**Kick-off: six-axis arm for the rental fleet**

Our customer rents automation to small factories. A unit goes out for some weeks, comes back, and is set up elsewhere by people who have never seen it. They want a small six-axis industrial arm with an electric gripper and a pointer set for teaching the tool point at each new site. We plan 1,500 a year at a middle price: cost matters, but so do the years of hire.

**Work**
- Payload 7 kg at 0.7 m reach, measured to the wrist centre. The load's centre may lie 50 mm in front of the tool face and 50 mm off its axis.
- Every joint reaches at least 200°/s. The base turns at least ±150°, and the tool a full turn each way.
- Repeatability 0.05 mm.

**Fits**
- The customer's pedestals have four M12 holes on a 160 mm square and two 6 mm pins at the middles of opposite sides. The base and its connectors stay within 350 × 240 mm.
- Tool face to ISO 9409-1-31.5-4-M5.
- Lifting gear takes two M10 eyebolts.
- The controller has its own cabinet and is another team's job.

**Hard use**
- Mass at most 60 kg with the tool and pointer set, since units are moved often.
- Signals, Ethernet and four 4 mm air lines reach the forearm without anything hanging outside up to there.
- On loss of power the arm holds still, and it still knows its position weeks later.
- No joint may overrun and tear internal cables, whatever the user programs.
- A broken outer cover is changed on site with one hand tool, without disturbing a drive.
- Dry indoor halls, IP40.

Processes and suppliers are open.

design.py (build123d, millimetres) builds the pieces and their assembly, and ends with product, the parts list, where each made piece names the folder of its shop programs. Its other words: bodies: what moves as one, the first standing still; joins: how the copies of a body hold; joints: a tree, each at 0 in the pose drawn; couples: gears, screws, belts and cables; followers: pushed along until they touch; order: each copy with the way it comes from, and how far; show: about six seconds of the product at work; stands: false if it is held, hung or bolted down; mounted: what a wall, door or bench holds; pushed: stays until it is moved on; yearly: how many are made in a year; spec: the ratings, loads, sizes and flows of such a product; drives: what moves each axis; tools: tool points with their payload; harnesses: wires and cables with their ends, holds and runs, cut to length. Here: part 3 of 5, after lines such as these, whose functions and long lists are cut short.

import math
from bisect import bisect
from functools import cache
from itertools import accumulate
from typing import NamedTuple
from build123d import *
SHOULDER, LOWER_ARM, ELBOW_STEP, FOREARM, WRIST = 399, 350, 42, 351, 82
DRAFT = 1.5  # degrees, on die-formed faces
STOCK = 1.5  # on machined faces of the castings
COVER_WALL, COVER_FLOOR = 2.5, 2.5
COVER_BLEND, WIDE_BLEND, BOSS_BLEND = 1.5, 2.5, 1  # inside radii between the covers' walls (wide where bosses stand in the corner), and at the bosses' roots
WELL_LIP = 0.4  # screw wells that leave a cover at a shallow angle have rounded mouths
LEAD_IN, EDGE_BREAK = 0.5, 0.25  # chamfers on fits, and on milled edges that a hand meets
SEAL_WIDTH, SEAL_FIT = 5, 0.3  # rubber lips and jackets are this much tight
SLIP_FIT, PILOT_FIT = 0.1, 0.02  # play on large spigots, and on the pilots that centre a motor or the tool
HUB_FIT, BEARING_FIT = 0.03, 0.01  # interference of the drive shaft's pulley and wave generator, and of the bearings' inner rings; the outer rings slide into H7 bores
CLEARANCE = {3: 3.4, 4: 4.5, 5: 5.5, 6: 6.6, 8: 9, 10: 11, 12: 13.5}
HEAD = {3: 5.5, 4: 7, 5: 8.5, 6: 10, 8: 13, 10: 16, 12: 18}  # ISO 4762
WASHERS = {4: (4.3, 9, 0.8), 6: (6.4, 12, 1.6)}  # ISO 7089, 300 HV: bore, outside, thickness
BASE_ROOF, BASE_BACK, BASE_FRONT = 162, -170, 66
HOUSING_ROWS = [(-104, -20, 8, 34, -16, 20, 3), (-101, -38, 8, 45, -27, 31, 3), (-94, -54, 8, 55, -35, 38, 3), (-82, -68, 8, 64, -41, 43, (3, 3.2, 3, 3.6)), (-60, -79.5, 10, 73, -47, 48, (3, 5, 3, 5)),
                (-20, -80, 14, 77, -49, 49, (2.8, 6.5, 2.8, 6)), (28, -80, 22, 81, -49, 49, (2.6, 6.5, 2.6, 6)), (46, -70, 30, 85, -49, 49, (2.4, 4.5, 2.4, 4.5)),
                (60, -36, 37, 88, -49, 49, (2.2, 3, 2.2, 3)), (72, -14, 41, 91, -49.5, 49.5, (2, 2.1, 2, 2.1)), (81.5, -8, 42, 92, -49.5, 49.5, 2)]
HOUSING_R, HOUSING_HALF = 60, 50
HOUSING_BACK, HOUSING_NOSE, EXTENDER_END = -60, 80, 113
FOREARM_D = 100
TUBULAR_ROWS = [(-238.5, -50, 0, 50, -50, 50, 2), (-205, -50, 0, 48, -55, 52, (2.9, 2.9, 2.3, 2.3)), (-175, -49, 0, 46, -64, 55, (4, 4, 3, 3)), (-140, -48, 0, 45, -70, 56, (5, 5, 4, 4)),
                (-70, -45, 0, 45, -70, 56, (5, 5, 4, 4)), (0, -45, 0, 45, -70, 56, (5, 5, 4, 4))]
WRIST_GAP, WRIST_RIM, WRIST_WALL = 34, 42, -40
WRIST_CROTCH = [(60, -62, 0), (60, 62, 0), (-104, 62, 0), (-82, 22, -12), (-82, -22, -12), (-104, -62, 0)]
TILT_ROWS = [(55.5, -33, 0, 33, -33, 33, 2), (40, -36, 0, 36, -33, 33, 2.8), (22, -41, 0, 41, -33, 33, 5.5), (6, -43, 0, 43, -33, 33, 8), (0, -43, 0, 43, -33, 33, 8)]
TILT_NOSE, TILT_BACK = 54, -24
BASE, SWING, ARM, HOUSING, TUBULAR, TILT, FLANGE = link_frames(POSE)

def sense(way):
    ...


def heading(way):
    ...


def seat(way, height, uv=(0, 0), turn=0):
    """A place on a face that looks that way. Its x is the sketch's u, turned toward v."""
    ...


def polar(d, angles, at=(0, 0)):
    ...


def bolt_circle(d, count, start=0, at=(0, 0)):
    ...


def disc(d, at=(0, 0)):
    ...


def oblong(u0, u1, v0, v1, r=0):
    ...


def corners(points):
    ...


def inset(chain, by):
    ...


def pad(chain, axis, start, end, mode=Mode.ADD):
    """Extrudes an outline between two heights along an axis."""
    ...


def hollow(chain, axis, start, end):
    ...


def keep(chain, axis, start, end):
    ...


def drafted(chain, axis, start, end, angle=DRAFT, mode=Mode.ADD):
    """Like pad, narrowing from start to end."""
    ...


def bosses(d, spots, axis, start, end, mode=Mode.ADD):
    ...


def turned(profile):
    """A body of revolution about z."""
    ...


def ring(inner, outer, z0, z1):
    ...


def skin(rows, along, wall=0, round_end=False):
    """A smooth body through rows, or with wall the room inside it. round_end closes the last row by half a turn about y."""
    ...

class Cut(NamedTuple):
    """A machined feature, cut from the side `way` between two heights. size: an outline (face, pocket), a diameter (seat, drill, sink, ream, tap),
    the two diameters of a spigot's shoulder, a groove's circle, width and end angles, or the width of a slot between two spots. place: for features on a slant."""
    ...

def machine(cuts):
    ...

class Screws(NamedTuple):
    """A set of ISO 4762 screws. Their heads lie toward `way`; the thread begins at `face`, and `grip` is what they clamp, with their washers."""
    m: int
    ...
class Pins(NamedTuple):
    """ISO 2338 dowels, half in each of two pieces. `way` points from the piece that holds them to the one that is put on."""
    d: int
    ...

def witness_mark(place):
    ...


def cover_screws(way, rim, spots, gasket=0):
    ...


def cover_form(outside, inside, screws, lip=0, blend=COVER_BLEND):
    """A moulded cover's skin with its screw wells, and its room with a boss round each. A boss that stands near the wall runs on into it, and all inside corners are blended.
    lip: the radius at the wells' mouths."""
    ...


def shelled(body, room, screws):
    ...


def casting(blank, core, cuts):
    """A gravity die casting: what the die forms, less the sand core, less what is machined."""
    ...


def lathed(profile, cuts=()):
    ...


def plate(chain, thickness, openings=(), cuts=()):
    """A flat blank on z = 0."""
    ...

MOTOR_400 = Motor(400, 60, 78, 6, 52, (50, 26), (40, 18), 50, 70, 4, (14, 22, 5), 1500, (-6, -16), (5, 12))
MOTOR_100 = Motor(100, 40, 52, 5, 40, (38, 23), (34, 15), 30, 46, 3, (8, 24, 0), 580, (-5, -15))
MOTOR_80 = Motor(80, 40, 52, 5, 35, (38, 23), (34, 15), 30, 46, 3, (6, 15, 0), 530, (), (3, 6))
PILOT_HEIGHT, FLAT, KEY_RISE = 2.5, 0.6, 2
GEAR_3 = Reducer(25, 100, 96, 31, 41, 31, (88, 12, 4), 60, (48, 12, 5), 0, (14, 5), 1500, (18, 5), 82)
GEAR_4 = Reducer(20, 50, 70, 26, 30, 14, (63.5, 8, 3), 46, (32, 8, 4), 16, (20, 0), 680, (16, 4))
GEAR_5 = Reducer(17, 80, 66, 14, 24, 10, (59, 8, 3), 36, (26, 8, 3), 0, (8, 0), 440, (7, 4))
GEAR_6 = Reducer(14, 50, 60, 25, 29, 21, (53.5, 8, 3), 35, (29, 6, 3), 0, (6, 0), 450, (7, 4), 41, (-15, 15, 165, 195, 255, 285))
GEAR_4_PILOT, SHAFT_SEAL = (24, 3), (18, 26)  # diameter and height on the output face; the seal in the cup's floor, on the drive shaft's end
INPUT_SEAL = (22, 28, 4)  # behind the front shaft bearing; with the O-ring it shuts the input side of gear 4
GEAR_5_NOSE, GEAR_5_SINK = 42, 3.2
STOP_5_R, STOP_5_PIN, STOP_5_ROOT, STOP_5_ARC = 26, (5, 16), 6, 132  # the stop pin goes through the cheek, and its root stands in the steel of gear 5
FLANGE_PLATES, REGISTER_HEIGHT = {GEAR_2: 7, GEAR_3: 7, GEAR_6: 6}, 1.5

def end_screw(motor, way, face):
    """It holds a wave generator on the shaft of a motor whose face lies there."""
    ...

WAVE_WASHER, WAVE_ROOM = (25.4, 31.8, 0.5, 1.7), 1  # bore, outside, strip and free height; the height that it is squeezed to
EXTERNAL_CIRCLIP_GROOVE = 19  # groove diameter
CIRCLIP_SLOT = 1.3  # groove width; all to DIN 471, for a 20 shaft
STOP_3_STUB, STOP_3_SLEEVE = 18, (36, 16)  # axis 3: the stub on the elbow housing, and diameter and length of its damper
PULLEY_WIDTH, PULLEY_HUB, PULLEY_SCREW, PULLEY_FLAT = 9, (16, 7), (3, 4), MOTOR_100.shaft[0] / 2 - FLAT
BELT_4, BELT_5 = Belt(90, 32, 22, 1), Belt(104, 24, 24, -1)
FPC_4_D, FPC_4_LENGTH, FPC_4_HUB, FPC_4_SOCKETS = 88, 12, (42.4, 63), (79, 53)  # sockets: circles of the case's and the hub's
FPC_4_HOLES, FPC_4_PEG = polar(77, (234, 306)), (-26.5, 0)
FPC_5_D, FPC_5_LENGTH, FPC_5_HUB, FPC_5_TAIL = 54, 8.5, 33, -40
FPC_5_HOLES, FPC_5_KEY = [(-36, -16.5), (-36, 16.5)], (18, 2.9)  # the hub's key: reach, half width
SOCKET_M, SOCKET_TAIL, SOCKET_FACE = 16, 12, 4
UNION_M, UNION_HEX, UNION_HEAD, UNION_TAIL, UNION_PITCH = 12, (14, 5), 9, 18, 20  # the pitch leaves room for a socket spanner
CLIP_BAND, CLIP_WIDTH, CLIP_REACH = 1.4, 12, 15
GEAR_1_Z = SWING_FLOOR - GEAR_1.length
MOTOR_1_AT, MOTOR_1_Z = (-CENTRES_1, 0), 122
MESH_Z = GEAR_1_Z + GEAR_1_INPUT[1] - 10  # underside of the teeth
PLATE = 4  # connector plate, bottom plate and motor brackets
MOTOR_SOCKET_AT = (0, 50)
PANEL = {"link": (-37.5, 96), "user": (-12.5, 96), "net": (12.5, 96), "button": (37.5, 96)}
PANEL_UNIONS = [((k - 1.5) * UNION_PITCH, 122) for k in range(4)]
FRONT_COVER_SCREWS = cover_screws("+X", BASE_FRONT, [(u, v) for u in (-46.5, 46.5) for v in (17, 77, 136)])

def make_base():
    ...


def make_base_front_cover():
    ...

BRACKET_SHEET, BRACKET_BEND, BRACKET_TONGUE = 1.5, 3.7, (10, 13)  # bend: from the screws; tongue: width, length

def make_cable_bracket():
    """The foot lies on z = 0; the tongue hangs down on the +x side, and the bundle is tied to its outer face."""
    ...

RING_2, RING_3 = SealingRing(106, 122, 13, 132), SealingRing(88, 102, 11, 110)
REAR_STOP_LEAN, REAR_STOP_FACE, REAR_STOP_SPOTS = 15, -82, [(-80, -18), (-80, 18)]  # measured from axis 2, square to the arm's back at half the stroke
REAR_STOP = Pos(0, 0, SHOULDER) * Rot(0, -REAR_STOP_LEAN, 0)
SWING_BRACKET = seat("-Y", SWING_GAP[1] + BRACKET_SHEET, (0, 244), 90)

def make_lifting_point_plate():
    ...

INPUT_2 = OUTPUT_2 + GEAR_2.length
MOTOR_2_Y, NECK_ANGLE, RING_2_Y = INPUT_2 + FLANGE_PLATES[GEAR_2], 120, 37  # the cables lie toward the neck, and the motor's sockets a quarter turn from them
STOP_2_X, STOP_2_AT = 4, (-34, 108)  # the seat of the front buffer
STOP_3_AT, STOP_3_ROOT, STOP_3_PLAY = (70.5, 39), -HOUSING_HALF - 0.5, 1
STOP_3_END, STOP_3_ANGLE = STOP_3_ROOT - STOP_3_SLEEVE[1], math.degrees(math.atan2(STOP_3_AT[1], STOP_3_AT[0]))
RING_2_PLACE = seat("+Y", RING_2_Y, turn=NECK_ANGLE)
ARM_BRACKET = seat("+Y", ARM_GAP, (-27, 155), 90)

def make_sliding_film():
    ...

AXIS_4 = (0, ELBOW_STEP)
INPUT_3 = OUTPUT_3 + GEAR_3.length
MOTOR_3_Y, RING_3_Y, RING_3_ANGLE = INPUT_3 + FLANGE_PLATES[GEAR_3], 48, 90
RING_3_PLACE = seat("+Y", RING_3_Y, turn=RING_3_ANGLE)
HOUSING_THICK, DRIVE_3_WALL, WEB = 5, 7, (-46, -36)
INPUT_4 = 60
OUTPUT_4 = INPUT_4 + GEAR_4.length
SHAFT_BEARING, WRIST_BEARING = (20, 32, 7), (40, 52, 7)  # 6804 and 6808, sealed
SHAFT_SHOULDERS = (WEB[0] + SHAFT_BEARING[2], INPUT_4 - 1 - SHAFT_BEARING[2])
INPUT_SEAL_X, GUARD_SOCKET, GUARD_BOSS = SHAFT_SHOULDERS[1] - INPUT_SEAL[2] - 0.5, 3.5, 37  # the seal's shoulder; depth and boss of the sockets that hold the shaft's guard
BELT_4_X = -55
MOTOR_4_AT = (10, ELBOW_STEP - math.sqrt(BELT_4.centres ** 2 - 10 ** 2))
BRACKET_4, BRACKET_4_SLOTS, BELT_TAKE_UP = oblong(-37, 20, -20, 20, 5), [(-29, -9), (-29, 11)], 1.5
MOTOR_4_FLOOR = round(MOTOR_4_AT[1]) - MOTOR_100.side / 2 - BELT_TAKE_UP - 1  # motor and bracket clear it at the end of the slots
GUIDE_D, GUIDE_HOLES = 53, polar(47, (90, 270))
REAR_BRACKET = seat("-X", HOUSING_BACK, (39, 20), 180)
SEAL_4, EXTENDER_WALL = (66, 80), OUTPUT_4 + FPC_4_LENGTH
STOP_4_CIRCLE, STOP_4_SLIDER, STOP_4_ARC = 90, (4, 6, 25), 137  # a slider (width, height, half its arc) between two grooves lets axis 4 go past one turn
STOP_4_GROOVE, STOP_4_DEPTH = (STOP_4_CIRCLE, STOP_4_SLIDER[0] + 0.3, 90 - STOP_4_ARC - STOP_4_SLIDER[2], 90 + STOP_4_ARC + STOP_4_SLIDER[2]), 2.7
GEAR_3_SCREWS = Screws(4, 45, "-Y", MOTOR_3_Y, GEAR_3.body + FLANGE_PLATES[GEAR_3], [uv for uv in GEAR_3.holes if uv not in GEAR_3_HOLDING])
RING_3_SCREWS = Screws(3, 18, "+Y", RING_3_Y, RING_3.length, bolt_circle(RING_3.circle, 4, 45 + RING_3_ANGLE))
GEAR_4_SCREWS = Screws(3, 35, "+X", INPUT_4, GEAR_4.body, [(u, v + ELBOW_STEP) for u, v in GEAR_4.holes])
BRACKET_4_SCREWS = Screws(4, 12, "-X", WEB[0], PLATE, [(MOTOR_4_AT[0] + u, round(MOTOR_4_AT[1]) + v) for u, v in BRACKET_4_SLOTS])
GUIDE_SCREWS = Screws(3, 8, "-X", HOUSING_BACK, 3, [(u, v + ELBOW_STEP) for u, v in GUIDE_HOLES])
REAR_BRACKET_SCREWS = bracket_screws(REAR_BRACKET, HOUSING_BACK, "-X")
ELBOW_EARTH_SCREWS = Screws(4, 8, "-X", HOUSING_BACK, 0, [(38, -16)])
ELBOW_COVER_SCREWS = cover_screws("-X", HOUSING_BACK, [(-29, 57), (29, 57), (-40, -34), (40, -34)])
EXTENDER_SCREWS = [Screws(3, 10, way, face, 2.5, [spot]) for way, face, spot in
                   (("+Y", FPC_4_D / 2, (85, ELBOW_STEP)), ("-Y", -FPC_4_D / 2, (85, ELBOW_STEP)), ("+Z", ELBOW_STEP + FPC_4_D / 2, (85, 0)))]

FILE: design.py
HOUSING_CUTS = [
    Cut("seat", "-Y", -HOUSING_HALF, MOTOR_3_Y, GEAR_3.od),
    GEAR_3_SCREWS.tapped(through=DRIVE_3_WALL),
    Cut("spigot", "-Y", STOP_3_END, STOP_3_ROOT, (STOP_3_STUB, STOP_3_STUB + 8), [STOP_3_AT]),
    Cut("seat", "+Y", HOUSING_HALF, RING_3_Y, RING_3.od),
    RING_3_SCREWS.tapped(through=8),
    Cut("face", "+X", OUTPUT_4 + STOCK, OUTPUT_4 - 0.5, disc(FOREARM_D, AXIS_4)),
    Cut("spigot", "+X", OUTPUT_4 - 0.5, HOUSING_NOSE, (FPC_4_D - SLIP_FIT, FOREARM_D + 10), [AXIS_4]),
    Cut("seat", "+X", OUTPUT_4 - 0.5, INPUT_4, GEAR_4.od, [AXIS_4]),
    Cut("seat", "+X", INPUT_4, SHAFT_SHOULDERS[1], SHAFT_BEARING[1], [AXIS_4]),
    Cut("seat", "+X", SHAFT_SHOULDERS[1], INPUT_SEAL_X, INPUT_SEAL[1], [AXIS_4]),
    GEAR_4_SCREWS.tapped(through=10),
    Cut("face", "-X", HOUSING_BACK - STOCK, HOUSING_BACK, oblong(-52, 52, -82, 76)),
    Cut("pocket", "-X", WEB[0] - STOCK, WEB[0], oblong(-27.8, -6, MOTOR_4_FLOOR + 0.3, -28, 4.5)),
    Cut("seat", "-X", WEB[0] - STOCK, WEB[0] + SHAFT_BEARING[2] + WAVE_ROOM, SHAFT_BEARING[1], [AXIS_4]),
    BRACKET_4_SCREWS.tapped(through=10),
    *(screws.tapped() for screws in (ELBOW_COVER_SCREWS, GUIDE_SCREWS, REAR_BRACKET_SCREWS, ELBOW_EARTH_SCREWS)),
    *(screws.tapped(through=9) for screws in EXTENDER_SCREWS),
    witness_mark(seat("+Z", HOUSING_R - 1.5, (0, 3.5 - HOUSING_HALF))),
]


@cache
def housing_skin(wall=0):
    return skin(HOUSING_ROWS[3 * (wall > COVER_WALL):], "X", wall)


@cache
def housing_blank():
    with BuildPart() as blank:
        add(housing_skin())
        add(seat("+Y", 0, turn=180) * turned([(0, -HOUSING_HALF), (2 * HOUSING_R - 3, -HOUSING_HALF, 1), (2 * HOUSING_R - 0.4, 0), (2 * HOUSING_R - 3, HOUSING_HALF, 1), (0, HOUSING_HALF)]))
        hollow(oblong(-120, HOUSING_BACK - STOCK, -100, 100), "Y", -60, 60)
        pad(disc(FPC_4_D + 2 * STOCK, AXIS_4), "X", HOUSING_NOSE, OUTPUT_4 + STOCK)
        drafted(disc(STOP_3_STUB + 3.6, STOP_3_AT), "Y", 3 - HOUSING_HALF, STOP_3_END)
    return blank.part


@cache
def housing_core():
    wall = MOTOR_3_Y + DRIVE_3_WALL
    with BuildPart() as core:
        add(housing_skin(HOUSING_THICK))
        keep(oblong(HOUSING_BACK - 5, 70, -100, 100), "Y", -60, 60)
        hollow(disc(GEAR_3.od + 10), "Y", -60, wall)
        hollow(disc(2 * HOUSING_R - 8), "Y", RING_3_Y - 8, 60)
        hollow([(0, ELBOW_STEP, 38), (0, 90, 70)], "X", INPUT_4 - 10, HOUSING_NOSE)
        hollow([(-60, -90, 0), (wall, -90, 0), (wall, 21, 0), (*AXIS_4, 21), (14, 90, 0), (-60, 90, 0)], "X", WEB[0] - STOCK, WEB[1])
        hollow(disc(GUARD_BOSS, AXIS_4), "X", WEB[1], WEB[1] + GUARD_SOCKET)
        hollow(disc(GUARD_BOSS, AXIS_4), "X", SHAFT_GUARD[3] - GUARD_SOCKET, INPUT_4)
        bosses(10, ELBOW_COVER_SCREWS.spots, "X", HOUSING_BACK - 5, WEB[0] - 1, Mode.SUBTRACT)
        for u, v in GUIDE_HOLES:
            hollow([(k * u, k * v + ELBOW_STEP, r) for k, r in ((1, 3), (1.1, 4))], "X", HOUSING_BACK - 5, WEB[1])
            hollow(disc(10, (0.95 * u, 0.95 * v + ELBOW_STEP)), "X", WEB[0] - STOCK, WEB[1])
        for screws in (REAR_BRACKET_SCREWS, ELBOW_EARTH_SCREWS):
            for u, v in screws.spots:
                hollow([(u, v, screws.m + 0.5), (HOUSING_HALF, v, screws.m + 1.5)], "X", HOUSING_BACK - 5, WEB[0] - 1)
        pad(oblong(-10.5, 31, MOTOR_4_FLOOR, -50, 6), "X", HOUSING_BACK - 5, 33)  # the way in for motor 4 and its bracket
        pad(oblong(-28, 0, MOTOR_4_FLOOR, -50, 4.5), "X", HOUSING_BACK - 5, WEB[0] - STOCK)
        pad(disc(MOTOR_400.corner + 3), "Y", MOTOR_3_Y - STOCK, wall + 1)
        pad(disc(GEAR_3.od - 2 * STOCK), "Y", -HOUSING_HALF - 25, MOTOR_3_Y - STOCK)
        pad(disc(RING_3.bore), "Y", 25, HOUSING_HALF + 25)
        pad(disc(SHAFT_GUARD[0] + 0.6, AXIS_4), "X", HOUSING_BACK, SHAFT_GUARD[3] + 0.5)
        pad(disc(INPUT_SEAL[1] - 2 * STOCK, AXIS_4), "X", SHAFT_GUARD[3], INPUT_4 + 3)
        pad(disc(GEAR_4.od - 2 * STOCK, AXIS_4), "X", INPUT_4 + STOCK, OUTPUT_4 + 10)
        pad(oblong(-18, 18, -2, 8, 3), "X", 45, OUTPUT_4 + 10)  # the wires' way to the flexible circuit
        pad(oblong(-18, 18, -10, 8), "X", HOUSING_NOSE + STOCK, OUTPUT_4 + 10)
        pad(oblong(-18, 18, 3, 18), "X", INPUT_4 + STOCK, OUTPUT_4 + 10)
        pad(oblong(-55, 55, -14, 98, 10), "X", OUTPUT_4 + STOCK, OUTPUT_4 + 25)
        pad(oblong(-55, 55, -85, 80, 10), "X", HOUSING_BACK - 25, HOUSING_BACK - STOCK)
    return core.part


def make_elbow_housing():
    return casting(housing_blank(), housing_core(), HOUSING_CUTS)


def elbow_cover_form():
    def cap(wall):
        with BuildPart() as body:
            add(housing_skin(wall))
            keep(oblong(HOUSING_ROWS[0][0] + (wall or -1), HOUSING_BACK + bool(wall), -100, 100), "Y", -60, 60)
            if not wall:
                drafted(disc(28, (2, 8)), "X", HOUSING_ROWS[0][0] + 0.5, HOUSING_ROWS[0][0] - 0.6, 20)  # pad for the optional lamp
        return body.part
    return cover_form(cap(0), cap(COVER_WALL), ELBOW_COVER_SCREWS, WELL_LIP)


def make_elbow_cover():
    return shelled(*elbow_cover_form())


def slot(uv, along):
    return [(uv[0] + k * BELT_TAKE_UP * along[0], uv[1] + k * BELT_TAKE_UP * along[1], CLEARANCE[4] / 2) for k in (-1, 1)]


MOTOR_BRACKET_CUTS = [Cut("tap", "+Z", PLATE, -1.5, MOTOR_100.m, MOTOR_100.holes)]
BRACKET_4_OPENINGS = [disc(MOTOR_100.pilot + 0.3), *(slot(uv, (0, 1)) for uv in BRACKET_4_SLOTS)]


def make_motor_bracket_4():
    return plate(BRACKET_4, PLATE, BRACKET_4_OPENINGS, MOTOR_BRACKET_CUTS)


SHAFT_ENDS = (BELT_4_X - PULLEY_WIDTH / 2, INPUT_4 + GEAR_4.cup + SEAL_WIDTH - 1)
CIRCLIP_FACES = (SHAFT_SHOULDERS[0] - SHAFT_BEARING[2], SHAFT_SHOULDERS[1] + SHAFT_BEARING[2])  # each inner ring stands between a shoulder and a circlip
SHAFT_SEAT, SHAFT_STEP = SHAFT_BEARING[0] + BEARING_FIT, INPUT_4 + GEAR_4.cup - 2  # beyond the step it runs in the seal of gear 4
SHAFT_BODY = INPUT_SEAL[0] - SLIP_FIT  # the drawn tube is ground to h11 for the input seal


def circlip_groove(start):
    return [(SHAFT_SEAT, start), (EXTERNAL_CIRCLIP_GROOVE, start), (EXTERNAL_CIRCLIP_GROOVE, start + CIRCLIP_SLOT), (SHAFT_SEAT, start + CIRCLIP_SLOT)]


DRIVE_SHAFT = [(GEAR_4.bore, SHAFT_ENDS[0]), (SHAFT_SEAT, SHAFT_ENDS[0], LEAD_IN), *circlip_groove(CIRCLIP_FACES[0] - CIRCLIP_SLOT), (SHAFT_SEAT, SHAFT_SHOULDERS[0]),
               (SHAFT_BODY, SHAFT_SHOULDERS[0], 0.3), (SHAFT_BODY, SHAFT_SHOULDERS[1]), (SHAFT_SEAT, SHAFT_SHOULDERS[1]), *circlip_groove(CIRCLIP_FACES[1]),
               (SHAFT_SEAT, SHAFT_STEP, 0.3), (SHAFT_SEAL[0], SHAFT_STEP), (SHAFT_SEAL[0], SHAFT_ENDS[1], LEAD_IN), (GEAR_4.bore, SHAFT_ENDS[1])]
DRIVE_SHAFT_CUTS = [Cut("face", "+X", 11, SHAFT_BEARING[0] / 2 - FLAT, oblong(-16, 16, a, b)) for a, b in ((SHAFT_ENDS[0] - 12, SHAFT_ENDS[0] + PULLEY_WIDTH), (INPUT_4 + 1, SHAFT_STEP + 10))]


def make_drive_shaft():
    return lathed(DRIVE_SHAFT, DRIVE_SHAFT_CUTS)


# Diameter, wall and ends of the tubes that keep wires and hoses off the running shaft.
SHAFT_GUARD, HOSE_TUBE = (27, 1, SHAFT_SHOULDERS[0] + WAVE_ROOM + 0.5, INPUT_SEAL_X - 3.5), (15, 0.5, HOUSING_BACK - 3.5, EXTENDER_END + 12)
SHAFT_GUARD_CUTS = [Cut("face", "-Y", -14, MOTOR_400.side / 2 + 0.5 - ELBOW_STEP, oblong(-16, 16, -MOTOR_400.side / 2 - 1, MOTOR_400.side / 2 + 1))]  # the notch lies over motor 3, which keeps the guard from turning


def tube(d, wall, start, end):
    return ring(d - 2 * wall, d, start, end)


def make_shaft_guard():
    with BuildPart() as guard:
        add(tube(*SHAFT_GUARD))
        machine(SHAFT_GUARD_CUTS)
    return guard.part


def make_hose_tube():
    return tube(*HOSE_TUBE)


# The guide stands still on the housing's back. It carries the turning tube's end and hides its edge, and the hoses bend over its bell mouth.
HOSE_GUIDE = [(38, 0), (GUIDE_D, 0), (GUIDE_D, GUIDE_SCREWS.grip, LEAD_IN), (26, GUIDE_SCREWS.grip), (26, 9, 1), (21, 9), (17.5, 8.2), (15, 6.8), (14, 5), (14, 4),
              (HOSE_TUBE[0] + 0.1, 4), (HOSE_TUBE[0] + 0.1, 1, LEAD_IN), (38, 1)]
HOSE_GUIDE_CUTS = [Cut("drill", "+Z", GUIDE_SCREWS.grip, -1, CLEARANCE[3], GUIDE_HOLES)]


def make_hose_guide():
    return lathed(HOSE_GUIDE, HOSE_GUIDE_CUTS)


EXTENDER = [(FPC_4_D, HOUSING_NOSE, LEAD_IN), (FOREARM_D, HOUSING_NOSE, 0.8), (FOREARM_D, EXTENDER_END, LEAD_IN), (SEAL_4[1], EXTENDER_END, LEAD_IN), (SEAL_4[1], EXTENDER_END - SEAL_WIDTH),
            (SEAL_4[0] + 2, EXTENDER_END - SEAL_WIDTH), (SEAL_4[0] + 2, EXTENDER_WALL), (FPC_4_D, EXTENDER_WALL)]

EXTENDER_CUTS = [
    Cut("groove", "+Z", EXTENDER_END, EXTENDER_END - STOP_4_DEPTH, STOP_4_GROOVE),
    Cut("tap", "-Z", EXTENDER_WALL, EXTENDER_WALL + 7, 3, FPC_4_HOLES),
    *(cut for way in ("+X", "-X", "+Y") for screws in [Screws(3, 10, way, sense(way) * FPC_4_D / 2, 2.5, [(0, 85)])] for cut in (screws.sunk(3.5, 0.5), screws.drilled())),
    witness_mark(seat("+Y", FOREARM_D / 2, (0, EXTENDER_END - 4))),
]


def make_extender():
    return lathed(EXTENDER, EXTENDER_CUTS)


def make_stop_slider():
    width, height, half = STOP_4_SLIDER
    with BuildPart() as slider:
        add(Cut("groove", "+Z", height, 0, (STOP_4_CIRCLE, width, 90 - half, 90 + half)).solids())
    return slider.part


# ---------------------------------------------------------------- tubular and axis 5

TUBULAR_SPIGOT, TUBULAR_COLLAR, TUBULAR_BACK = OUTPUT_4 - FOREARM, EXTENDER_WALL + 2 - FOREARM, EXTENDER_END + 1 - FOREARM
TUBULAR_ROOM, TUBULAR_SEAT, TUBULAR_THICK, SPIGOT_4 = TUBULAR_BACK + 10, TUBULAR_BACK + 13, 5, 42  # seat: the machined boss under the screws of gear 4
CAP_4, CAP_4_X = (47, 4), (-74.5, -70)  # the cap over those screws; the shoulder and the mouth of its bore
WRIST_COVER_END, BELT_COVER_END = -206, -196
GASKET_SHEET, GASKET = 1, 0.8  # as cut, and squeezed under the cover
INPUT_5 = WRIST_WALL - GEAR_5.body
OUTPUT_5 = INPUT_5 + GEAR_5.length
BELT_5_Y, MOTOR_5_AT = INPUT_5 - 1 - PULLEY_WIDTH / 2, (-BELT_5.centres, 0)
BRACKET_5, BRACKET_5_SLOTS = oblong(-37, 37, -21, 21, 4), [(-29, 0), (29, 0)]
USER_PAD, USER_FLAT, USER_PORTS = 43.5, oblong(-218, -132, -45, 45), {"user": (-202, 13), "net": (-202, -13)}  # an open flat, so that a spanner reaches every hexagon
USER_UNIONS = [(-154 + u * UNION_PITCH / 2, v * UNION_PITCH / 2) for u in (-1, 1) for v in (-1, 1)]
# A shelf across the forearm holds the hoses on axis 4, so that their twist ends before they bend, and the wires beside them.
SHELF_Y, SHELF_AT, SHELF_WIDTH, SHELF_BEND, SHELF_LENGTH = -32, (-184, 3.5), 12, 7, 52
SHELF_HOLES, SHELF_SLOTS, SHELF_SLOT, SHELF_WIRES = [(0, 0), (-9, 0)], (26, 38, 43.5), (4, 2.5), 48  # slots for the ties, up the shelf
SHELF_FOOT, SHELF_PLACE = oblong(SHELF_HOLES[1][0] - 4, SHELF_BEND, -SHELF_WIDTH / 2, SHELF_WIDTH / 2), seat("+Y", SHELF_Y, SHELF_AT, -90)
WRIST_CLIP_D, WRIST_CLIP_AT = 5, (-74, 0)  # it holds the leads of axis 6 before their plugs
WRIST_CLIP = seat("+Y", WRIST_RIM, WRIST_CLIP_AT, 90)
WRIST_DISC = (81, 57.5, 4)  # the round flat on the cable cover: diameter at the rim, y of its face, and the lean of its edge

OUTPUT_4_SCREWS = Screws(4, 45, "+X", TUBULAR_SPIGOT, TUBULAR_SEAT + WASHERS[4][2] - TUBULAR_SPIGOT, GEAR_4.output_holes)
OUTPUT_4_PINS = GEAR_4.output_pin("-X", TUBULAR_SPIGOT)
GEAR_5_SCREWS = Screws(3, 16, "-Y", WRIST_WALL, GEAR_5.body - GEAR_5_SINK, GEAR_5.holes)
MOTOR_5_SCREWS = Screws(3, 8, "+Y", WRIST_WALL, MOTOR_100.flange, bolt_circle(MOTOR_100.pcd, 4, 45, MOTOR_5_AT))
BRACKET_5_SCREWS = Screws(4, 12, "-Y", WRIST_WALL, PLATE, [(round(MOTOR_5_AT[0]) + u, v) for u, v in BRACKET_5_SLOTS])
WRIST_HOUSING_SCREWS = Screws(4, 12, "+Y", WRIST_GAP, 3.8, [(-85, -18), (-85, 18), (-166, -32), (-166, 32)])
WRIST_HOUSING_PINS = Pins(4, 12, "+Y", WRIST_GAP, [(-85, 0), (-198, 0)])
TUBULAR_EARTH_SCREWS = Screws(4, 6, "+Y", WRIST_RIM, 0, [(-191, -12)])
SHELF_SCREWS = Screws(3, 8, "+Y", SHELF_Y, BRACKET_SHEET, [(SHELF_AT[0], SHELF_AT[1] - u) for u, _ in SHELF_HOLES])
WRIST_CLIP_SCREWS = Screws(3, 8, "+Y", WRIST_RIM, 2 * CLIP_BAND, [(WRIST_CLIP_AT[0], WRIST_CLIP_AT[1] + CLIP_REACH)])
FPC_5_SCREWS = Screws(3, 8, "+Y", WRIST_RIM, 2.5, FPC_5_HOLES)
WRIST_COVER_SCREWS = cover_screws("+Y", WRIST_RIM, [*polar(68, (35, 140, 255, 320)), (-108, 34), (-108, -35), (-199.5, 20), (-199.5, -20)], GASKET)
BELT_COVER_SCREWS = cover_screws("-Y", WRIST_WALL, [(-28, 35.5), (-28, -35.5), (-108, 35.5), (-108, -37), (-189.5, 20), (-189.5, -20)], GASKET)

TUBULAR_CUTS = [
    Cut("face", "-Y", WRIST_WALL - STOCK, WRIST_WALL, oblong(BELT_COVER_END - 1, 48, -60, 60)),
    Cut("seat", "-Y", WRIST_WALL, 1 - WRIST_GAP, GEAR_5_NOSE),
    Cut("ream", "-Y", WRIST_WALL, 1 - WRIST_GAP, STOP_5_PIN[0], [(STOP_5_R, 0)]),
    GEAR_5_SCREWS.tapped(through=6),
    BRACKET_5_SCREWS.tapped(),
    BELT_COVER_SCREWS.tapped(through=7),
    Cut("tap", "-Y", WRIST_WALL, SHELF_Y + STOCK + 1, SHELF_SCREWS.m, SHELF_SCREWS.spots),
    Cut("sink", "+Y", SHELF_Y + STOCK, SHELF_Y, SHELF_WIDTH, SHELF_SCREWS.spots),
    Cut("face", "+Y", WRIST_GAP + STOCK, WRIST_GAP, oblong(WRIST_COVER_END - 1, -66, -60, 60)),
    WRIST_HOUSING_SCREWS.tapped(),
    WRIST_HOUSING_PINS.reamed(),
    Cut("face", "-X", TUBULAR_SPIGOT - STOCK, TUBULAR_SPIGOT, disc(50)),
    Cut("spigot", "-X", TUBULAR_SPIGOT, TUBULAR_COLLAR, (SPIGOT_4, SEAL_4[0] + 8)),
    Cut("spigot", "-X", TUBULAR_COLLAR, TUBULAR_BACK, (SEAL_4[0], FOREARM_D + 4)),
    Cut("seat", "-X", TUBULAR_SPIGOT, TUBULAR_SPIGOT + GEAR_4_PILOT[1] + 0.5, GEAR_4_PILOT[0]),
    Cut("drill", "-X", TUBULAR_SPIGOT, TUBULAR_SEAT + STOCK + 1, HOSE_TUBE[0] + 0.25),
    OUTPUT_4_SCREWS.drilled(from_face=True),
    OUTPUT_4_PINS.reamed(),
    Cut("drill", "-X", TUBULAR_COLLAR, TUBULAR_COLLAR + 6, 4, [FPC_4_PEG]),
    Cut("groove", "-X", TUBULAR_COLLAR, TUBULAR_ROOM + 1, (FPC_4_SOCKETS[1], 9, -42, 42)),
    Cut("groove", "-X", TUBULAR_BACK, TUBULAR_BACK + STOP_4_DEPTH, STOP_4_GROOVE),
    Cut("sink", "+X", TUBULAR_SEAT + STOCK, TUBULAR_SEAT, SPIGOT_4 + 1),
    Cut("seat", "+X", CAP_4_X[1], CAP_4_X[0], CAP_4[0]),
    Cut("face", "+Z", FOREARM_D / 2, USER_PAD, USER_FLAT),
    Cut("tap", "+Z", USER_PAD, USER_PAD - 11, UNION_M, USER_UNIONS),
    Cut("tap", "+Z", USER_PAD, USER_PAD - 12, SOCKET_M, list(USER_PORTS.values())),
    witness_mark(seat("+Z", FOREARM_D / 2 - 0.3, (TUBULAR_BACK + 4, 0))),
]


@cache
def tubular_skin(wall=0):
    return skin(TUBULAR_ROWS, "X", wall, round_end=True)


def ahead(x, y0, y1, lean):
    """Seen along z: the stretch from y0 outward to y1 ahead of x. Its rear end leans forward by that angle."""
    return corners([(x, y0), (60, y0), (60, y1), (x + abs(y1 - y0) * math.tan(math.radians(lean)), y1)][::1 if y1 > y0 else -1])


@cache
def tubular_blank():
    with BuildPart() as blank:
        add(tubular_skin())
        hollow(ahead(WRIST_COVER_END - 1.5, WRIST_GAP + STOCK, 80, -DRAFT), "Z", -60, 60)
        hollow(ahead(BELT_COVER_END - 1.5, WRIST_WALL - STOCK, -80, -DRAFT), "Z", -60, 60)
        pad(disc(SEAL_4[1]), "X", TUBULAR_SPIGOT - 2 * STOCK, TUBULAR_BACK)
    return blank.part


@cache
def tubular_core():
    x = round(MOTOR_5_AT[0])
    with BuildPart() as core:
        add(tubular_skin(TUBULAR_THICK))
        keep([(TUBULAR_ROOM + 4, -46, 4), (-110, -46, 4), (-86, -18, 8), (-86, 18, 8), (-100, 32, 4), (TUBULAR_ROOM + 4, 32, 4)], "Y", WRIST_WALL + 7, WRIST_GAP - 8)
        hollow(disc(SPIGOT_4), "X", TUBULAR_ROOM, TUBULAR_SEAT + STOCK)
        bosses(SHELF_WIDTH - 2, SHELF_SCREWS.spots, "Y", WRIST_WALL, SHELF_Y + STOCK, Mode.SUBTRACT)
        pad(oblong(-191, x + 23, -24, 26, 8), "Y", 0, WRIST_GAP + 25)
        pad(oblong(x - 30, x + 20, 0, 33, 8), "Y", 0, WRIST_GAP + 25)  # room for fingers, to the unions and the motor's plugs
        pad(oblong(x - 23, x + 23, -22, 28, 4), "Y", WRIST_WALL - 25, 0)
        pad(disc(CAP_4[0] - 2 * STOCK), "X", -95, -60)
        add(seat("+X", -STOCK) * turned([(0, TUBULAR_SPIGOT - 15), (115, TUBULAR_SPIGOT - 15), (115, TUBULAR_BACK), (SEAL_4[0] + 2 * STOCK, TUBULAR_BACK), (SEAL_4[0] + 2 * STOCK, TUBULAR_COLLAR),
                                         (SPIGOT_4 + 2 * STOCK, TUBULAR_COLLAR), (SPIGOT_4 + 2 * STOCK, TUBULAR_SPIGOT), (11, TUBULAR_SPIGOT), (11, TUBULAR_SEAT + 5), (0, TUBULAR_SEAT + 5)]))
        pad(WRIST_CROTCH, "Y", -WRIST_GAP, WRIST_GAP + 10)
        pad(disc(GEAR_5_NOSE - 2 * STOCK), "Y", WRIST_WALL - 25, 0)
    return core.part


def make_tubular():
    return casting(tubular_blank(), tubular_core(), TUBULAR_CUTS)


def shelf_slot(height):
    return oblong(-SHELF_SLOT[0] / 2, SHELF_SLOT[0] / 2, height - SHELF_SLOT[1] / 2, height + SHELF_SLOT[1] / 2, 1)


def make_forearm_bracket():
    """The foot lies on z = 0, and the shelf rises on its +x side."""
    t, half = BRACKET_SHEET, SHELF_WIDTH / 2
    with BuildPart() as bracket:
        pad(SHELF_FOOT, "Z", 0, t)
        pad([(3, 0, 0), (SHELF_BEND, 2 * t, 2 * t), (SHELF_BEND + 2 * t, SHELF_LENGTH, 0), (SHELF_BEND + t, SHELF_LENGTH, 0), (SHELF_BEND, 2 * t, -t), (3, t, 0)], "Y", -half, half)
        for height in SHELF_SLOTS:
            hollow(shelf_slot(height), "X", SHELF_BEND, SHELF_BEND + 3 * t)
        bosses(CLEARANCE[3], SHELF_HOLES, "Z", 0, t, Mode.SUBTRACT)
    return bracket.part


WRIST_HOUSING_CUTS = [
    Cut("face", "-Y", WRIST_GAP - STOCK, WRIST_GAP, oblong(-210, 48, -50, 50)),
    Cut("seat", "-Y", WRIST_GAP, WRIST_RIM + 2, WRIST_BEARING[1]),
    *WRIST_HOUSING_PINS.slotted(9),
    WRIST_HOUSING_SCREWS.drilled(from_face=True),
    Cut("face", "+Y", WRIST_RIM + STOCK, WRIST_RIM, oblong(-210, 48, -50, 50)),
    WRIST_HOUSING_SCREWS.sunk(4.2),
    WRIST_COVER_SCREWS.tapped(through=8),
    FPC_5_SCREWS.tapped(through=8),
    WRIST_CLIP_SCREWS.tapped(through=8),
    TUBULAR_EARTH_SCREWS.tapped(through=8),
]


@cache
def wrist_housing_blank():
    with BuildPart() as blank:
        add(tubular_skin())
        keep(ahead(WRIST_COVER_END - 0.3, WRIST_GAP - STOCK, WRIST_RIM + STOCK, DRAFT), "Z", -60, 60)
    return blank.part


@cache
def wrist_housing_core():
    with BuildPart() as core:
        drafted(oblong(-182, -97, -23, 24, 10), "Y", WRIST_RIM + 10, WRIST_GAP - 10, 3)
    return core.part


def make_tubular_cable_housing():
    return casting(wrist_housing_blank(), wrist_housing_core(), WRIST_HOUSING_CUTS)


def tubular_cap(screws, end, wall, past=0):
    with BuildPart() as body:
        add(tubular_skin(wall))
        keep(ahead(end + wall, screws.above(GASKET - past), screws.above(40), 2), "Z", -60, 60)
    return body.part


def wrist_cover_form():
    def cap(wall):
        d, face, lean = WRIST_DISC
        with BuildPart() as body:
            drafted(disc(d - 2 * wall), "Y", WRIST_RIM - 1, face - wall, lean)
            if wall:
                fillet(body.faces().sort_by(Axis.Y)[-1].edges(), WIDE_BLEND)
            add(tubular_skin(wall))
            keep(ahead(WRIST_COVER_END + wall, WRIST_RIM + GASKET - bool(wall), WRIST_RIM + 40, 2), "Z", -60, 60)
        return body.part
    return cover_form(cap(0), cap(COVER_WALL), WRIST_COVER_SCREWS, blend=WIDE_BLEND)


def belt_cover_form():
    return cover_form(tubular_cap(BELT_COVER_SCREWS, BELT_COVER_END, 0), tubular_cap(BELT_COVER_SCREWS, BELT_COVER_END, COVER_WALL, 1), BELT_COVER_SCREWS, WELL_LIP, WIDE_BLEND)


def gasket(screws, end):
    """It follows the rim of a tubular cover."""
    rim = lambda wall: Pos(heading(screws.way) * (GASKET_SHEET - GASKET)) * tubular_cap(screws, end, wall).faces().filter_by(GeomType.PLANE).sort_by(SortBy.AREA)[-1]
    with BuildPart() as sheet:
        extrude(rim(0), GASKET_SHEET, dir=-heading(screws.way))
        with BuildPart(mode=Mode.SUBTRACT):
            extrude(rim(4), GASKET_SHEET, dir=-heading(screws.way))
            for u, v in screws.spots:
                hollow([(u, v, 5.5), (u, 2 * v, 5.5)], "Y", screws.face, screws.above(GASKET_SHEET))
        machine([screws.drilled()])
    return sheet.part


def make_wrist_cable_cover():
    return shelled(*wrist_cover_form())


def make_belt_cover():
    return shelled(*belt_cover_form())


def make_wrist_cover_gasket():
    return gasket(WRIST_COVER_SCREWS, WRIST_COVER_END)


def make_belt_cover_gasket():
    return gasket(BELT_COVER_SCREWS, BELT_COVER_END)


BRACKET_5_OPENINGS = [disc(MOTOR_100.pilot + 0.3), *(slot(uv, (1, 0)) for uv in BRACKET_5_SLOTS)]


def make_motor_bracket_5():
    return plate(BRACKET_5, PLATE, BRACKET_5_OPENINGS, MOTOR_BRACKET_CUTS)


# ---------------------------------------------------------------- tilt unit and axis 6

OUTPUT_6 = WRIST - 10
INPUT_6 = OUTPUT_6 - GEAR_6.length
MOTOR_6_X, TILT_HALF, TILT_ROOM = INPUT_6 - FLANGE_PLATES[GEAR_6], 33, 21.5
WRIST_BEARING_Y = WRIST_RIM - WRIST_BEARING[2]
LEAD_GROOVE = (6, MOTOR_80.side / 2 + 6.5)  # half width and reach of the two grooves that let the motor's leads through
GAUGE_PAD_X, GAUGE_PAD_HALF, GAUGE_PAD_TOP = (36, 51), 8, 38.5  # for the calibration tool
TOOL_D, TOOL_RECESS, TOOL_DEPTH, TOOL_CIRCLE = 40, 20, 6, 31.5  # ISO 9409-1-31.5-4-M5

OUTPUT_5_SCREWS = Screws(3, 10, "+Y", OUTPUT_5, 5, GEAR_5.output_holes)
OUTPUT_5_PINS, OUTPUT_6_PINS = GEAR_5.output_pin("-Y", OUTPUT_5), GEAR_6.output_pin("-X", OUTPUT_6 - WRIST)
GEAR_6_SCREWS = Screws(3, 40, "+X", MOTOR_6_X, GEAR_6.body + FLANGE_PLATES[GEAR_6], GEAR_6.holes)
SHAFT_6_SCREWS = end_screw(MOTOR_80, "+X", MOTOR_6_X)
MOTOR_6_SCREWS = Screws(3, 10, "-X", MOTOR_6_X, MOTOR_80.flange, MOTOR_80.holes)
OUTPUT_6_SCREWS = Screws(3, 10, "+X", OUTPUT_6 - WRIST, 5, GEAR_6.output_holes)
TILT_COVER_SCREWS = cover_screws("-X", TILT_BACK, [(u, v) for u in (-25.5, 25.5) for v in (-13, 13)])

TILT_CUTS = [
    Cut("seat", "-Y", -TILT_HALF - 0.2, OUTPUT_5, GEAR_5.output),
    Cut("groove", "-Y", -TILT_HALF - 0.5, -29.5, (2 * STOP_5_R, STOP_5_PIN[0] + 1, -STOP_5_ARC, STOP_5_ARC)),
    OUTPUT_5_SCREWS.drilled(from_face=True),
    OUTPUT_5_PINS.reamed(),
    Cut("face", "+Y", WRIST_RIM + 1, WRIST_RIM - 0.5, disc(50)),
    Cut("spigot", "+Y", WRIST_RIM - 0.5, WRIST_BEARING_Y, (WRIST_BEARING[0] + BEARING_FIT, 50)),
    Cut("seat", "+Y", WRIST_RIM - 0.5, 19, FPC_5_HUB),
    Cut("pocket", "+Y", WRIST_RIM - 0.5, WRIST_RIM - 4, oblong(8, FPC_5_KEY[0] + 0.2, -FPC_5_KEY[1] - 0.1, FPC_5_KEY[1] + 0.1, 2.2)),
    OUTPUT_5_SCREWS.sunk(3.5, 0.5),
    Cut("face", "+X", TILT_NOSE + STOCK, TILT_NOSE, disc(72)),
    Cut("seat", "+X", TILT_NOSE, MOTOR_6_X, GEAR_6.od),
    GEAR_6_SCREWS.tapped(),
    Cut("face", "-X", TILT_BACK - STOCK, TILT_BACK, oblong(-36, 36, -40, 40)),
    TILT_COVER_SCREWS.tapped(),
    witness_mark(seat("+Z", 42, (0, -24))),
    *(witness_mark(seat("+Z", GAUGE_PAD_TOP, (sum(GAUGE_PAD_X) / 2, v))) for v in (-3, 3)),
]


@cache
def tilt_skin(wall=0):
    return skin(TILT_ROWS, "X", wall, round_end=True)


@cache
def tilt_blank():
    with BuildPart() as blank:
        add(tilt_skin())
        hollow(oblong(-60, TILT_BACK - STOCK, -60, 60), "Y", -40, 40)
        drafted(disc(43.6), "Y", 30, WRIST_RIM + 1)
        for side in (-1, 1):
            drafted(oblong(*GAUGE_PAD_X, 30, GAUGE_PAD_TOP, 2), "Y", 0, side * GAUGE_PAD_HALF)
    return blank.part


@cache
def tilt_core():
    with BuildPart() as core:
        pad(oblong(-TILT_ROOM, TILT_ROOM, -TILT_ROOM, TILT_ROOM, 5), "X", TILT_BACK - 5, MOTOR_6_X + 5)
        pad(oblong(-LEAD_GROOVE[0], LEAD_GROOVE[0], -LEAD_GROOVE[1], LEAD_GROOVE[1], 2), "X", 0, MOTOR_6_X + 5)
        pad([(-12, -24, 9), (4, -24, 13), (18, -16, 6), (18, 16, 6), (4, 24, 13), (-12, 24, 9)], "Y", -19, 20)
        pad(oblong(-11, 11, -33, 33, 6), "Y", 15, 28.5)
        pad(disc(FPC_5_HUB - 2 * STOCK), "Y", 20, WRIST_RIM + 20)
        pad(disc(GEAR_6.od - 2 * STOCK), "X", MOTOR_6_X + STOCK, TILT_NOSE + 5)
        pad(disc(76), "X", TILT_NOSE + STOCK, TILT_NOSE + 20)
        pad(oblong(-38, 38, -42, 42, 8), "X", TILT_BACK - 20, TILT_BACK - STOCK)
    return core.part


def make_tilt_housing():
    return casting(tilt_blank(), tilt_core(), TILT_CUTS)


def tilt_cover_form():
    def cap(wall):
        with BuildPart() as body:
            add(tilt_skin(wall))
            keep(oblong(-60, TILT_BACK + bool(wall), -60, 60), "Y", -40, 40)
        return body.part
    return cover_form(cap(0), cap(COVER_WALL), TILT_COVER_SCREWS)


def make_tilt_cover():
    return shelled(*tilt_cover_form())


TOOL_FLANGE = [(0, -10), (GEAR_6.output + PILOT_FIT, -10), (GEAR_6.output + PILOT_FIT, -12, 0.3), (TOOL_D - PILOT_FIT, -12, LEAD_IN), (TOOL_D - PILOT_FIT, 0, LEAD_IN), (TOOL_RECESS, 0, LEAD_IN),
               (TOOL_RECESS, -TOOL_DEPTH), (0, -TOOL_DEPTH)]
TOOL_HOLES, TOOL_DOWEL = bolt_circle(TOOL_CIRCLE, 4, 45), polar(TOOL_CIRCLE, [90])
TOOL_FLANGE_CUTS = [  # its own screws are sunk between the standard's holes, and leave the recess free
    Cut("sink", "+Z", 0, OUTPUT_6_SCREWS.grip - 10, HEAD[3] + 0.5, GEAR_6.output_holes),
    Cut("drill", "+Z", OUTPUT_6_SCREWS.grip - 10, -11, CLEARANCE[3], GEAR_6.output_holes),
    Cut("ream", "-Z", -10, 1 - TOOL_DEPTH, OUTPUT_6_PINS.d, OUTPUT_6_PINS.spots),
    Cut("tap", "+Z", 0, -14, 5, TOOL_HOLES),
    Cut("ream", "+Z", 0, -6, 5, TOOL_DOWEL),
    witness_mark(seat("+Y", TOOL_D / 2, (0, -9.5))),
]


def make_tool_flange():
    return lathed(TOOL_FLANGE, TOOL_FLANGE_CUTS)


# ---------------------------------------------------------------- gripper, pointer and spike; x runs out of the flange

GRIPPER_WIDTH, GRIPPER_DEPTH, GRIPPER_X, JAW_STROKE = 40, 26, (8, 66, 86), 6  # back, guide, front
GRIPPER_PLUG_AT, JAW_LUG = (22, 2), oblong(70, 76, -3, 3, 1)
ADAPTER, ADAPTER_X = oblong(-23, 23, -30, 30, 4), (-8, 20)
JAW_RESERVE = 1.5  # of the stroke, left when the fingers grip the tang
TANG, JAW_FACE, JAW_BACK, JAW_END, FINGER_END, FINGER_WIDTH = 8, 12 + JAW_RESERVE, GRIPPER_WIDTH / 2 + JAW_RESERVE, 98, 107, 22
BLOCK_PLACE, BLOCK_WIDTH = Pos(128, 0, 12) * Rot(0, 12, 0), 24
BLOCK_HALF = (12, 40)
POINTER_PLACE, POINTER_LENGTH = BLOCK_PLACE * seat("+X", BLOCK_HALF[0], (0, 10)), 90
SIDE_PIN_PLACE = Pos(13, 0, 27.5) * Rot(0, 35, 0)
TANG_PINS, TANG_PIN_HOLE = Pins(4, TANG + 4, "+Z", 0, [(102, -7), (102, 7)]), 4.02  # tight in the tang; their ends slip into a hole and a slot of each finger, and opening clears them

ADAPTER_SCREWS = Screws(5, 10, "+X", 0, 2.8, TOOL_HOLES)
ADAPTER_PINS, ADAPTER_SLOT_PLAY = Pins(5, 10, "+X", 0, TOOL_DOWEL), 0.2  # the dowel's slot is short, since the seat's wall stands close by
GRIPPER_SCREWS = [Screws(3, 12, way, sense(way) * GRIPPER_WIDTH / 2, 7, [(14, -9), (14, 9)]) for way in ("+Z", "-Z")]
FINGER_SCREWS = [Screws(3, 16, way, sense(way) * JAW_FACE, 8, [(93, -3.5), (93, 3.5)]) for way in ("+Z", "-Z")]
ADAPTER_CUTS = [
    Cut("face", "+X", ADAPTER_X[1], GRIPPER_X[0], oblong(-40, 40, -GRIPPER_WIDTH / 2, GRIPPER_WIDTH / 2)),
    ADAPTER_SCREWS.sunk(GRIPPER_X[0] - ADAPTER_SCREWS.grip),
    ADAPTER_SCREWS.drilled(),
    Cut("seat", "-X", ADAPTER_X[0], 0, TOOL_D),
    *ADAPTER_PINS.slotted(play=ADAPTER_SLOT_PLAY),
    Cut("tap", "+Y", 23, 17, 4, [(12, -24)]),  # for a cable clip
    *(cut for screws in GRIPPER_SCREWS for cut in (screws.sunk(3), screws.drilled())),
]
SIDE_PIN_CUTS = [Cut("sink", "+Z", 8, 0, 8, place=SIDE_PIN_PLACE), Cut("tap", "+Z", 0, -8, 5, place=SIDE_PIN_PLACE)]
FINGER = [(GRIPPER_X[2] + 1, TANG / 2, 0), (FINGER_END, TANG / 2, 0), (FINGER_END - 2, JAW_BACK - 2, 2), (JAW_END + 0.2, JAW_BACK, 0), (JAW_END - 2.8, JAW_FACE + 3, -3), (GRIPPER_X[2] + 1, JAW_FACE, 0)]
FINGER_CUTS = [FINGER_SCREWS[0].tapped(through=JAW_FACE - TANG / 2), *TANG_PINS._replace(d=TANG_PIN_HOLE, face=TANG / 2).slotted(5)]


def block_point(x, z, r=0):
    at = (BLOCK_PLACE * Pos(x, 0, z)).position
    return at.X, at.Z, r


def beside_tang(side):
    """The hollow between the tang and the bar's back."""
    (x0, z0, _), (x1, z1, _) = block_point(-BLOCK_HALF[0] - 4, 0), block_point(-BLOCK_HALF[0] - 4, 1)
    z = side * (TANG / 2 + 4)
    return x0 + (z - z0) * (x1 - x0) / (z1 - z0), z, -4


BLOCK = [(96, -TANG / 2, 0), beside_tang(-1), *(block_point(u * (BLOCK_HALF[0] - 1), v * (BLOCK_HALF[1] - 1), 1) for u, v in ((-1, -1), (1, -1), (1, 1), (-1, 1))), beside_tang(1), (96, TANG / 2, 0)]
BLOCK_CUTS = [Cut("tap", "+Y", BLOCK_WIDTH / 2, 4, 4, [block_point(x, z)[:2] for x in (-6, 6) for z in (-33, -22)]),
              Cut("ream", "+Z", TANG / 2, -TANG / 2 - 1, TANG_PINS.d, TANG_PINS.spots), Cut("tap", "+Z", 0, -14, 8, place=POINTER_PLACE)]
POINTER = [(0, -11), (8, -11, 0.8), (8, -2.5), (6, -2.5), (6, 0), (22, 0, LEAD_IN), (22, 10), (19, 45), (4, 76), (0.8, POINTER_LENGTH), (0, POINTER_LENGTH)]
SIDE_PIN = [(0, -6.5), (5, -6.5, 0.5), (5, -1.5), (3.9, -1.5), (3.9, 0), (7, 0), (7, 36), (1, 50), (0, 50)]
SPIKE_AT, SPIKE_HEIGHT, SPIKE_FOOT_HEIGHT = (-567, -244), 293, 15
SPIKE = [(0, -12), (10, -12, 1), (10, -3), (7.6, -3), (7.6, 0), (16, 0), (16, SPIKE_HEIGHT - SPIKE_FOOT_HEIGHT - 26), (0.8, SPIKE_HEIGHT - SPIKE_FOOT_HEIGHT), (0, SPIKE_HEIGHT - SPIKE_FOOT_HEIGHT)]
SPIKE_FOOT = [(0, 0), (78, 0, 1), (78, SPIKE_FOOT_HEIGHT, 3), (0, SPIKE_FOOT_HEIGHT)]
SPIKE_FOOT_CUTS = [Cut("tap", "+Z", SPIKE_FOOT_HEIGHT, -3, 10), Cut("drill", "+Z", SPIKE_FOOT_HEIGHT, -1, CLEARANCE[8], bolt_circle(52, 3))]  # three M8 hold it to the table


def make_tool_adapter():
    with BuildPart() as adapter:
        pad(ADAPTER, "X", *ADAPTER_X)
        machine(ADAPTER_CUTS + SIDE_PIN_CUTS)
    return adapter.part


def make_gripper_body():
    with BuildPart() as body:
        pad(oblong(-GRIPPER_DEPTH / 2, GRIPPER_DEPTH / 2, -GRIPPER_WIDTH / 2, GRIPPER_WIDTH / 2, 1.5), "X", *GRIPPER_X[:2])
        for screws in GRIPPER_SCREWS:
            bosses(screws.m, screws.spots, "Z", screws.face, screws.above(-7), Mode.SUBTRACT)
        hollow(disc(8, GRIPPER_PLUG_AT), "Y", GRIPPER_DEPTH / 2 - 7, GRIPPER_DEPTH / 2)
        hollow(oblong(32, 46, -8, 2, 1), "Y", GRIPPER_DEPTH / 2 - 1.5, GRIPPER_DEPTH / 2)  # window of the force switch
    return body.part


def jaw_section(play):
    return corners([(74 - play, -9 - play), (80 + play, -9 - play), (80 + play, -7 - play), (GRIPPER_X[2], -7 - play), (GRIPPER_X[2], 7 + play), (80 + play, 7 + play), (80 + play, 9 + play), (74 - play, 9 + play)])


def make_gripper_guide():
    with BuildPart() as guide:
        pad(oblong(-GRIPPER_DEPTH / 2, GRIPPER_DEPTH / 2, -GRIPPER_WIDTH / 2, GRIPPER_WIDTH / 2, 1), "X", *GRIPPER_X[1:])
        hollow(jaw_section(0.04), "Z", -GRIPPER_WIDTH / 2, GRIPPER_WIDTH / 2)
        for side in (1, -1):
            hollow(inset(JAW_LUG, -0.1), "Z", side * 3.95, side * (10.05 + JAW_STROKE))
        bosses(4, [(70, -12), (70, 12), (82, 0)], "Y", GRIPPER_DEPTH / 2 - 2, GRIPPER_DEPTH / 2, Mode.SUBTRACT)
    return guide.part


@cache
def make_gripper_jaw():
    with BuildPart() as jaw:
        pad(jaw_section(0), "Z", 1 + JAW_RESERVE, JAW_BACK)
        pad(JAW_LUG, "Z", 4 + JAW_RESERVE, 10 + JAW_RESERVE)
        pad(corners([(GRIPPER_X[2], JAW_FACE), (JAW_END - 2.8, JAW_FACE), (JAW_END, JAW_FACE + 3), (JAW_END, JAW_BACK), (GRIPPER_X[2], JAW_BACK)]), "Y", -7, 7)
        machine([FINGER_SCREWS[0].drilled()])
    return jaw.part


@cache
def make_finger():
    with BuildPart() as finger:
        pad(FINGER, "Y", -FINGER_WIDTH / 2, FINGER_WIDTH / 2)
        machine(FINGER_CUTS)
    return finger.part


def make_pointer_block():
    with BuildPart() as block:
        pad(BLOCK, "Y", -BLOCK_WIDTH / 2, BLOCK_WIDTH / 2)
        machine(BLOCK_CUTS)
    return block.part


def make_pointer():
    return lathed(POINTER)


def make_side_pin():
    return lathed(SIDE_PIN)


def make_spike():
    return lathed(SPIKE)


def make_spike_foot():
    return lathed(SPIKE_FOOT, SPIKE_FOOT_CUTS)


GRIPPER_PLUG_LENGTH, USER_PLUG_END, LEAD_D = 26, (30, 0, 14), 4
LEAD_CLIP = seat("+Y", TUBULAR_ROWS[-1][5], (-50, -6), 180)


def make_gripper_plug():
    return turned([(0, -6), (8, -6, LEAD_IN), (8, 0), (10, 0), (10, 8), (9, 8), (9, 17), (5.5, GRIPPER_PLUG_LENGTH), (0, GRIPPER_PLUG_LENGTH)])


def make_user_plug():
    length, _, height = USER_PLUG_END
    with BuildPart() as plug:
        add(turned([(0, 0), (8.6, 0), (8.6, -8), (12, -8, LEAD_IN), (12, 0), (15, 0), (15, 7), (13, 7), (13, 20, 2), (0, 20)]))
        drafted(disc(10, (0, height)), "X", 0, length, 3)
    return plug.part


def make_lead_clip():
    """Self-adhesive; the lead lies along y."""
    with BuildPart() as clip:
        pad(oblong(-8, 8, -5, 5, 2), "Z", 0, 1.5)
        pad([(-4, 1, 0), (4, 1, 0), (0, 6, 4)], "Y", -4, 4)
        hollow(disc(LEAD_D, (0, 6)), "Y", -4, 4)
    return clip.part


# ---------------------------------------------------------------- places of the drives, each in its link

GEAR_1_PLACE, MOTOR_1_PLACE = Pos(0, 0, GEAR_1_Z), seat("+Z", MOTOR_1_Z, MOTOR_1_AT, -90)
PINION_PLACE = MOTOR_1_PLACE * Pos(0, 0, MESH_Z - MOTOR_1_Z)
GEAR_2_PLACE, MOTOR_2_PLACE = seat("-Y", INPUT_2, turn=NECK_ANGLE - 90), seat("-Y", MOTOR_2_Y, turn=NECK_ANGLE - 90)
GEAR_3_PLACE, MOTOR_3_PLACE = seat("-Y", INPUT_3, turn=180), seat("-Y", MOTOR_3_Y, turn=180)
AXIS_4_PLACE, MOTOR_4_PLACE = seat("+X", 0, AXIS_4), seat("-X", WEB[0], MOTOR_4_AT)
GEAR_4_PLACE, FPC_4_PLACE, HUB_4_PLACE = seat("+X", INPUT_4, AXIS_4), seat("+X", OUTPUT_4, AXIS_4), seat("+X", TUBULAR_SPIGOT)
SHAFT_BEARING_PLACES = [seat("+X", x, AXIS_4) for x in (SHAFT_SHOULDERS[1], WEB[0])]
GEAR_5_PLACE, MOTOR_5_PLACE, FPC_5_PLACE = seat("+Y", INPUT_5), seat("-Y", WRIST_WALL, MOTOR_5_AT, 90), seat("+Y", WRIST_RIM)
PULLEY_PLACES = {4: HOUSING * seat("-X", BELT_4_X, MOTOR_4_AT), 5: TUBULAR * seat("-Y", BELT_5_Y, MOTOR_5_AT, 90)}
GEAR_PULLEY_PLACE = TUBULAR * seat("-Y", BELT_5_Y)
SET_SCREW_PLACES = [PULLEY_PLACES[4] * Pos(0, 0, BELT_4.hub_middle), PULLEY_PLACES[5] * Pos(0, 0, BELT_5.hub_middle), GEAR_PULLEY_PLACE]
CIRCLIP_PLACES = [seat("+X", CIRCLIP_FACES[1], AXIS_4), seat("-X", CIRCLIP_FACES[0], AXIS_4)]
BUFFER_PLACES = [*(SWING * REAR_STOP * Pos(*uv, REAR_STOP_FACE) for uv in REAR_STOP_SPOTS), ARM * seat("+X", STOP_2_X, STOP_2_AT)]
GEAR_6_PLACE, MOTOR_6_PLACE = seat("+X", INPUT_6), seat("+X", MOTOR_6_X)
PANEL_PLACES = {name: BASE * seat("-X", BASE_BACK - PLATE, uv) for name, uv in PANEL.items()}
PORT_PLACES = {name: TUBULAR * seat("+Z", USER_PAD, uv) for name, uv in USER_PORTS.items()}
UNION_PLACES = [BASE * seat("-X", BASE_BACK - PLATE, uv) for uv in PANEL_UNIONS] + [TUBULAR * seat("+Z", USER_PAD, uv) for uv in USER_UNIONS]
MOTOR_SOCKET_PLACE = BASE * seat("-X", BASE_BACK - PLATE, MOTOR_SOCKET_AT)

BRACKET_PLACES = [SWING * SWING_BRACKET, ARM * RING_2_PLACE * RING_2.bracket, ARM * ARM_BRACKET, HOUSING * RING_3_PLACE * RING_3.bracket, HOUSING * REAR_BRACKET]
GRIPPER_PLUG_PLACE, USER_PLUG_PLACE = FLANGE * seat("+Y", GRIPPER_DEPTH / 2, GRIPPER_PLUG_AT), PORT_PLACES["user"] * Pos(0, 0, SOCKET_FACE) * Rot(0, 0, 25)
SIDES = (Location(), Rot(180, 0, 0))

if __name__ == "__main__":
    bracket, film, lifting_plate = make_cable_bracket(), make_sliding_film(), make_lifting_point_plate()
    assembly = Compound(children=[
        BASE * make_base(),  # Base-1
        BASE * make_base_front_cover(),  # Base front cover-1
        *FRONT_COVER_SCREWS.fitted(BASE),  # Front cover screw
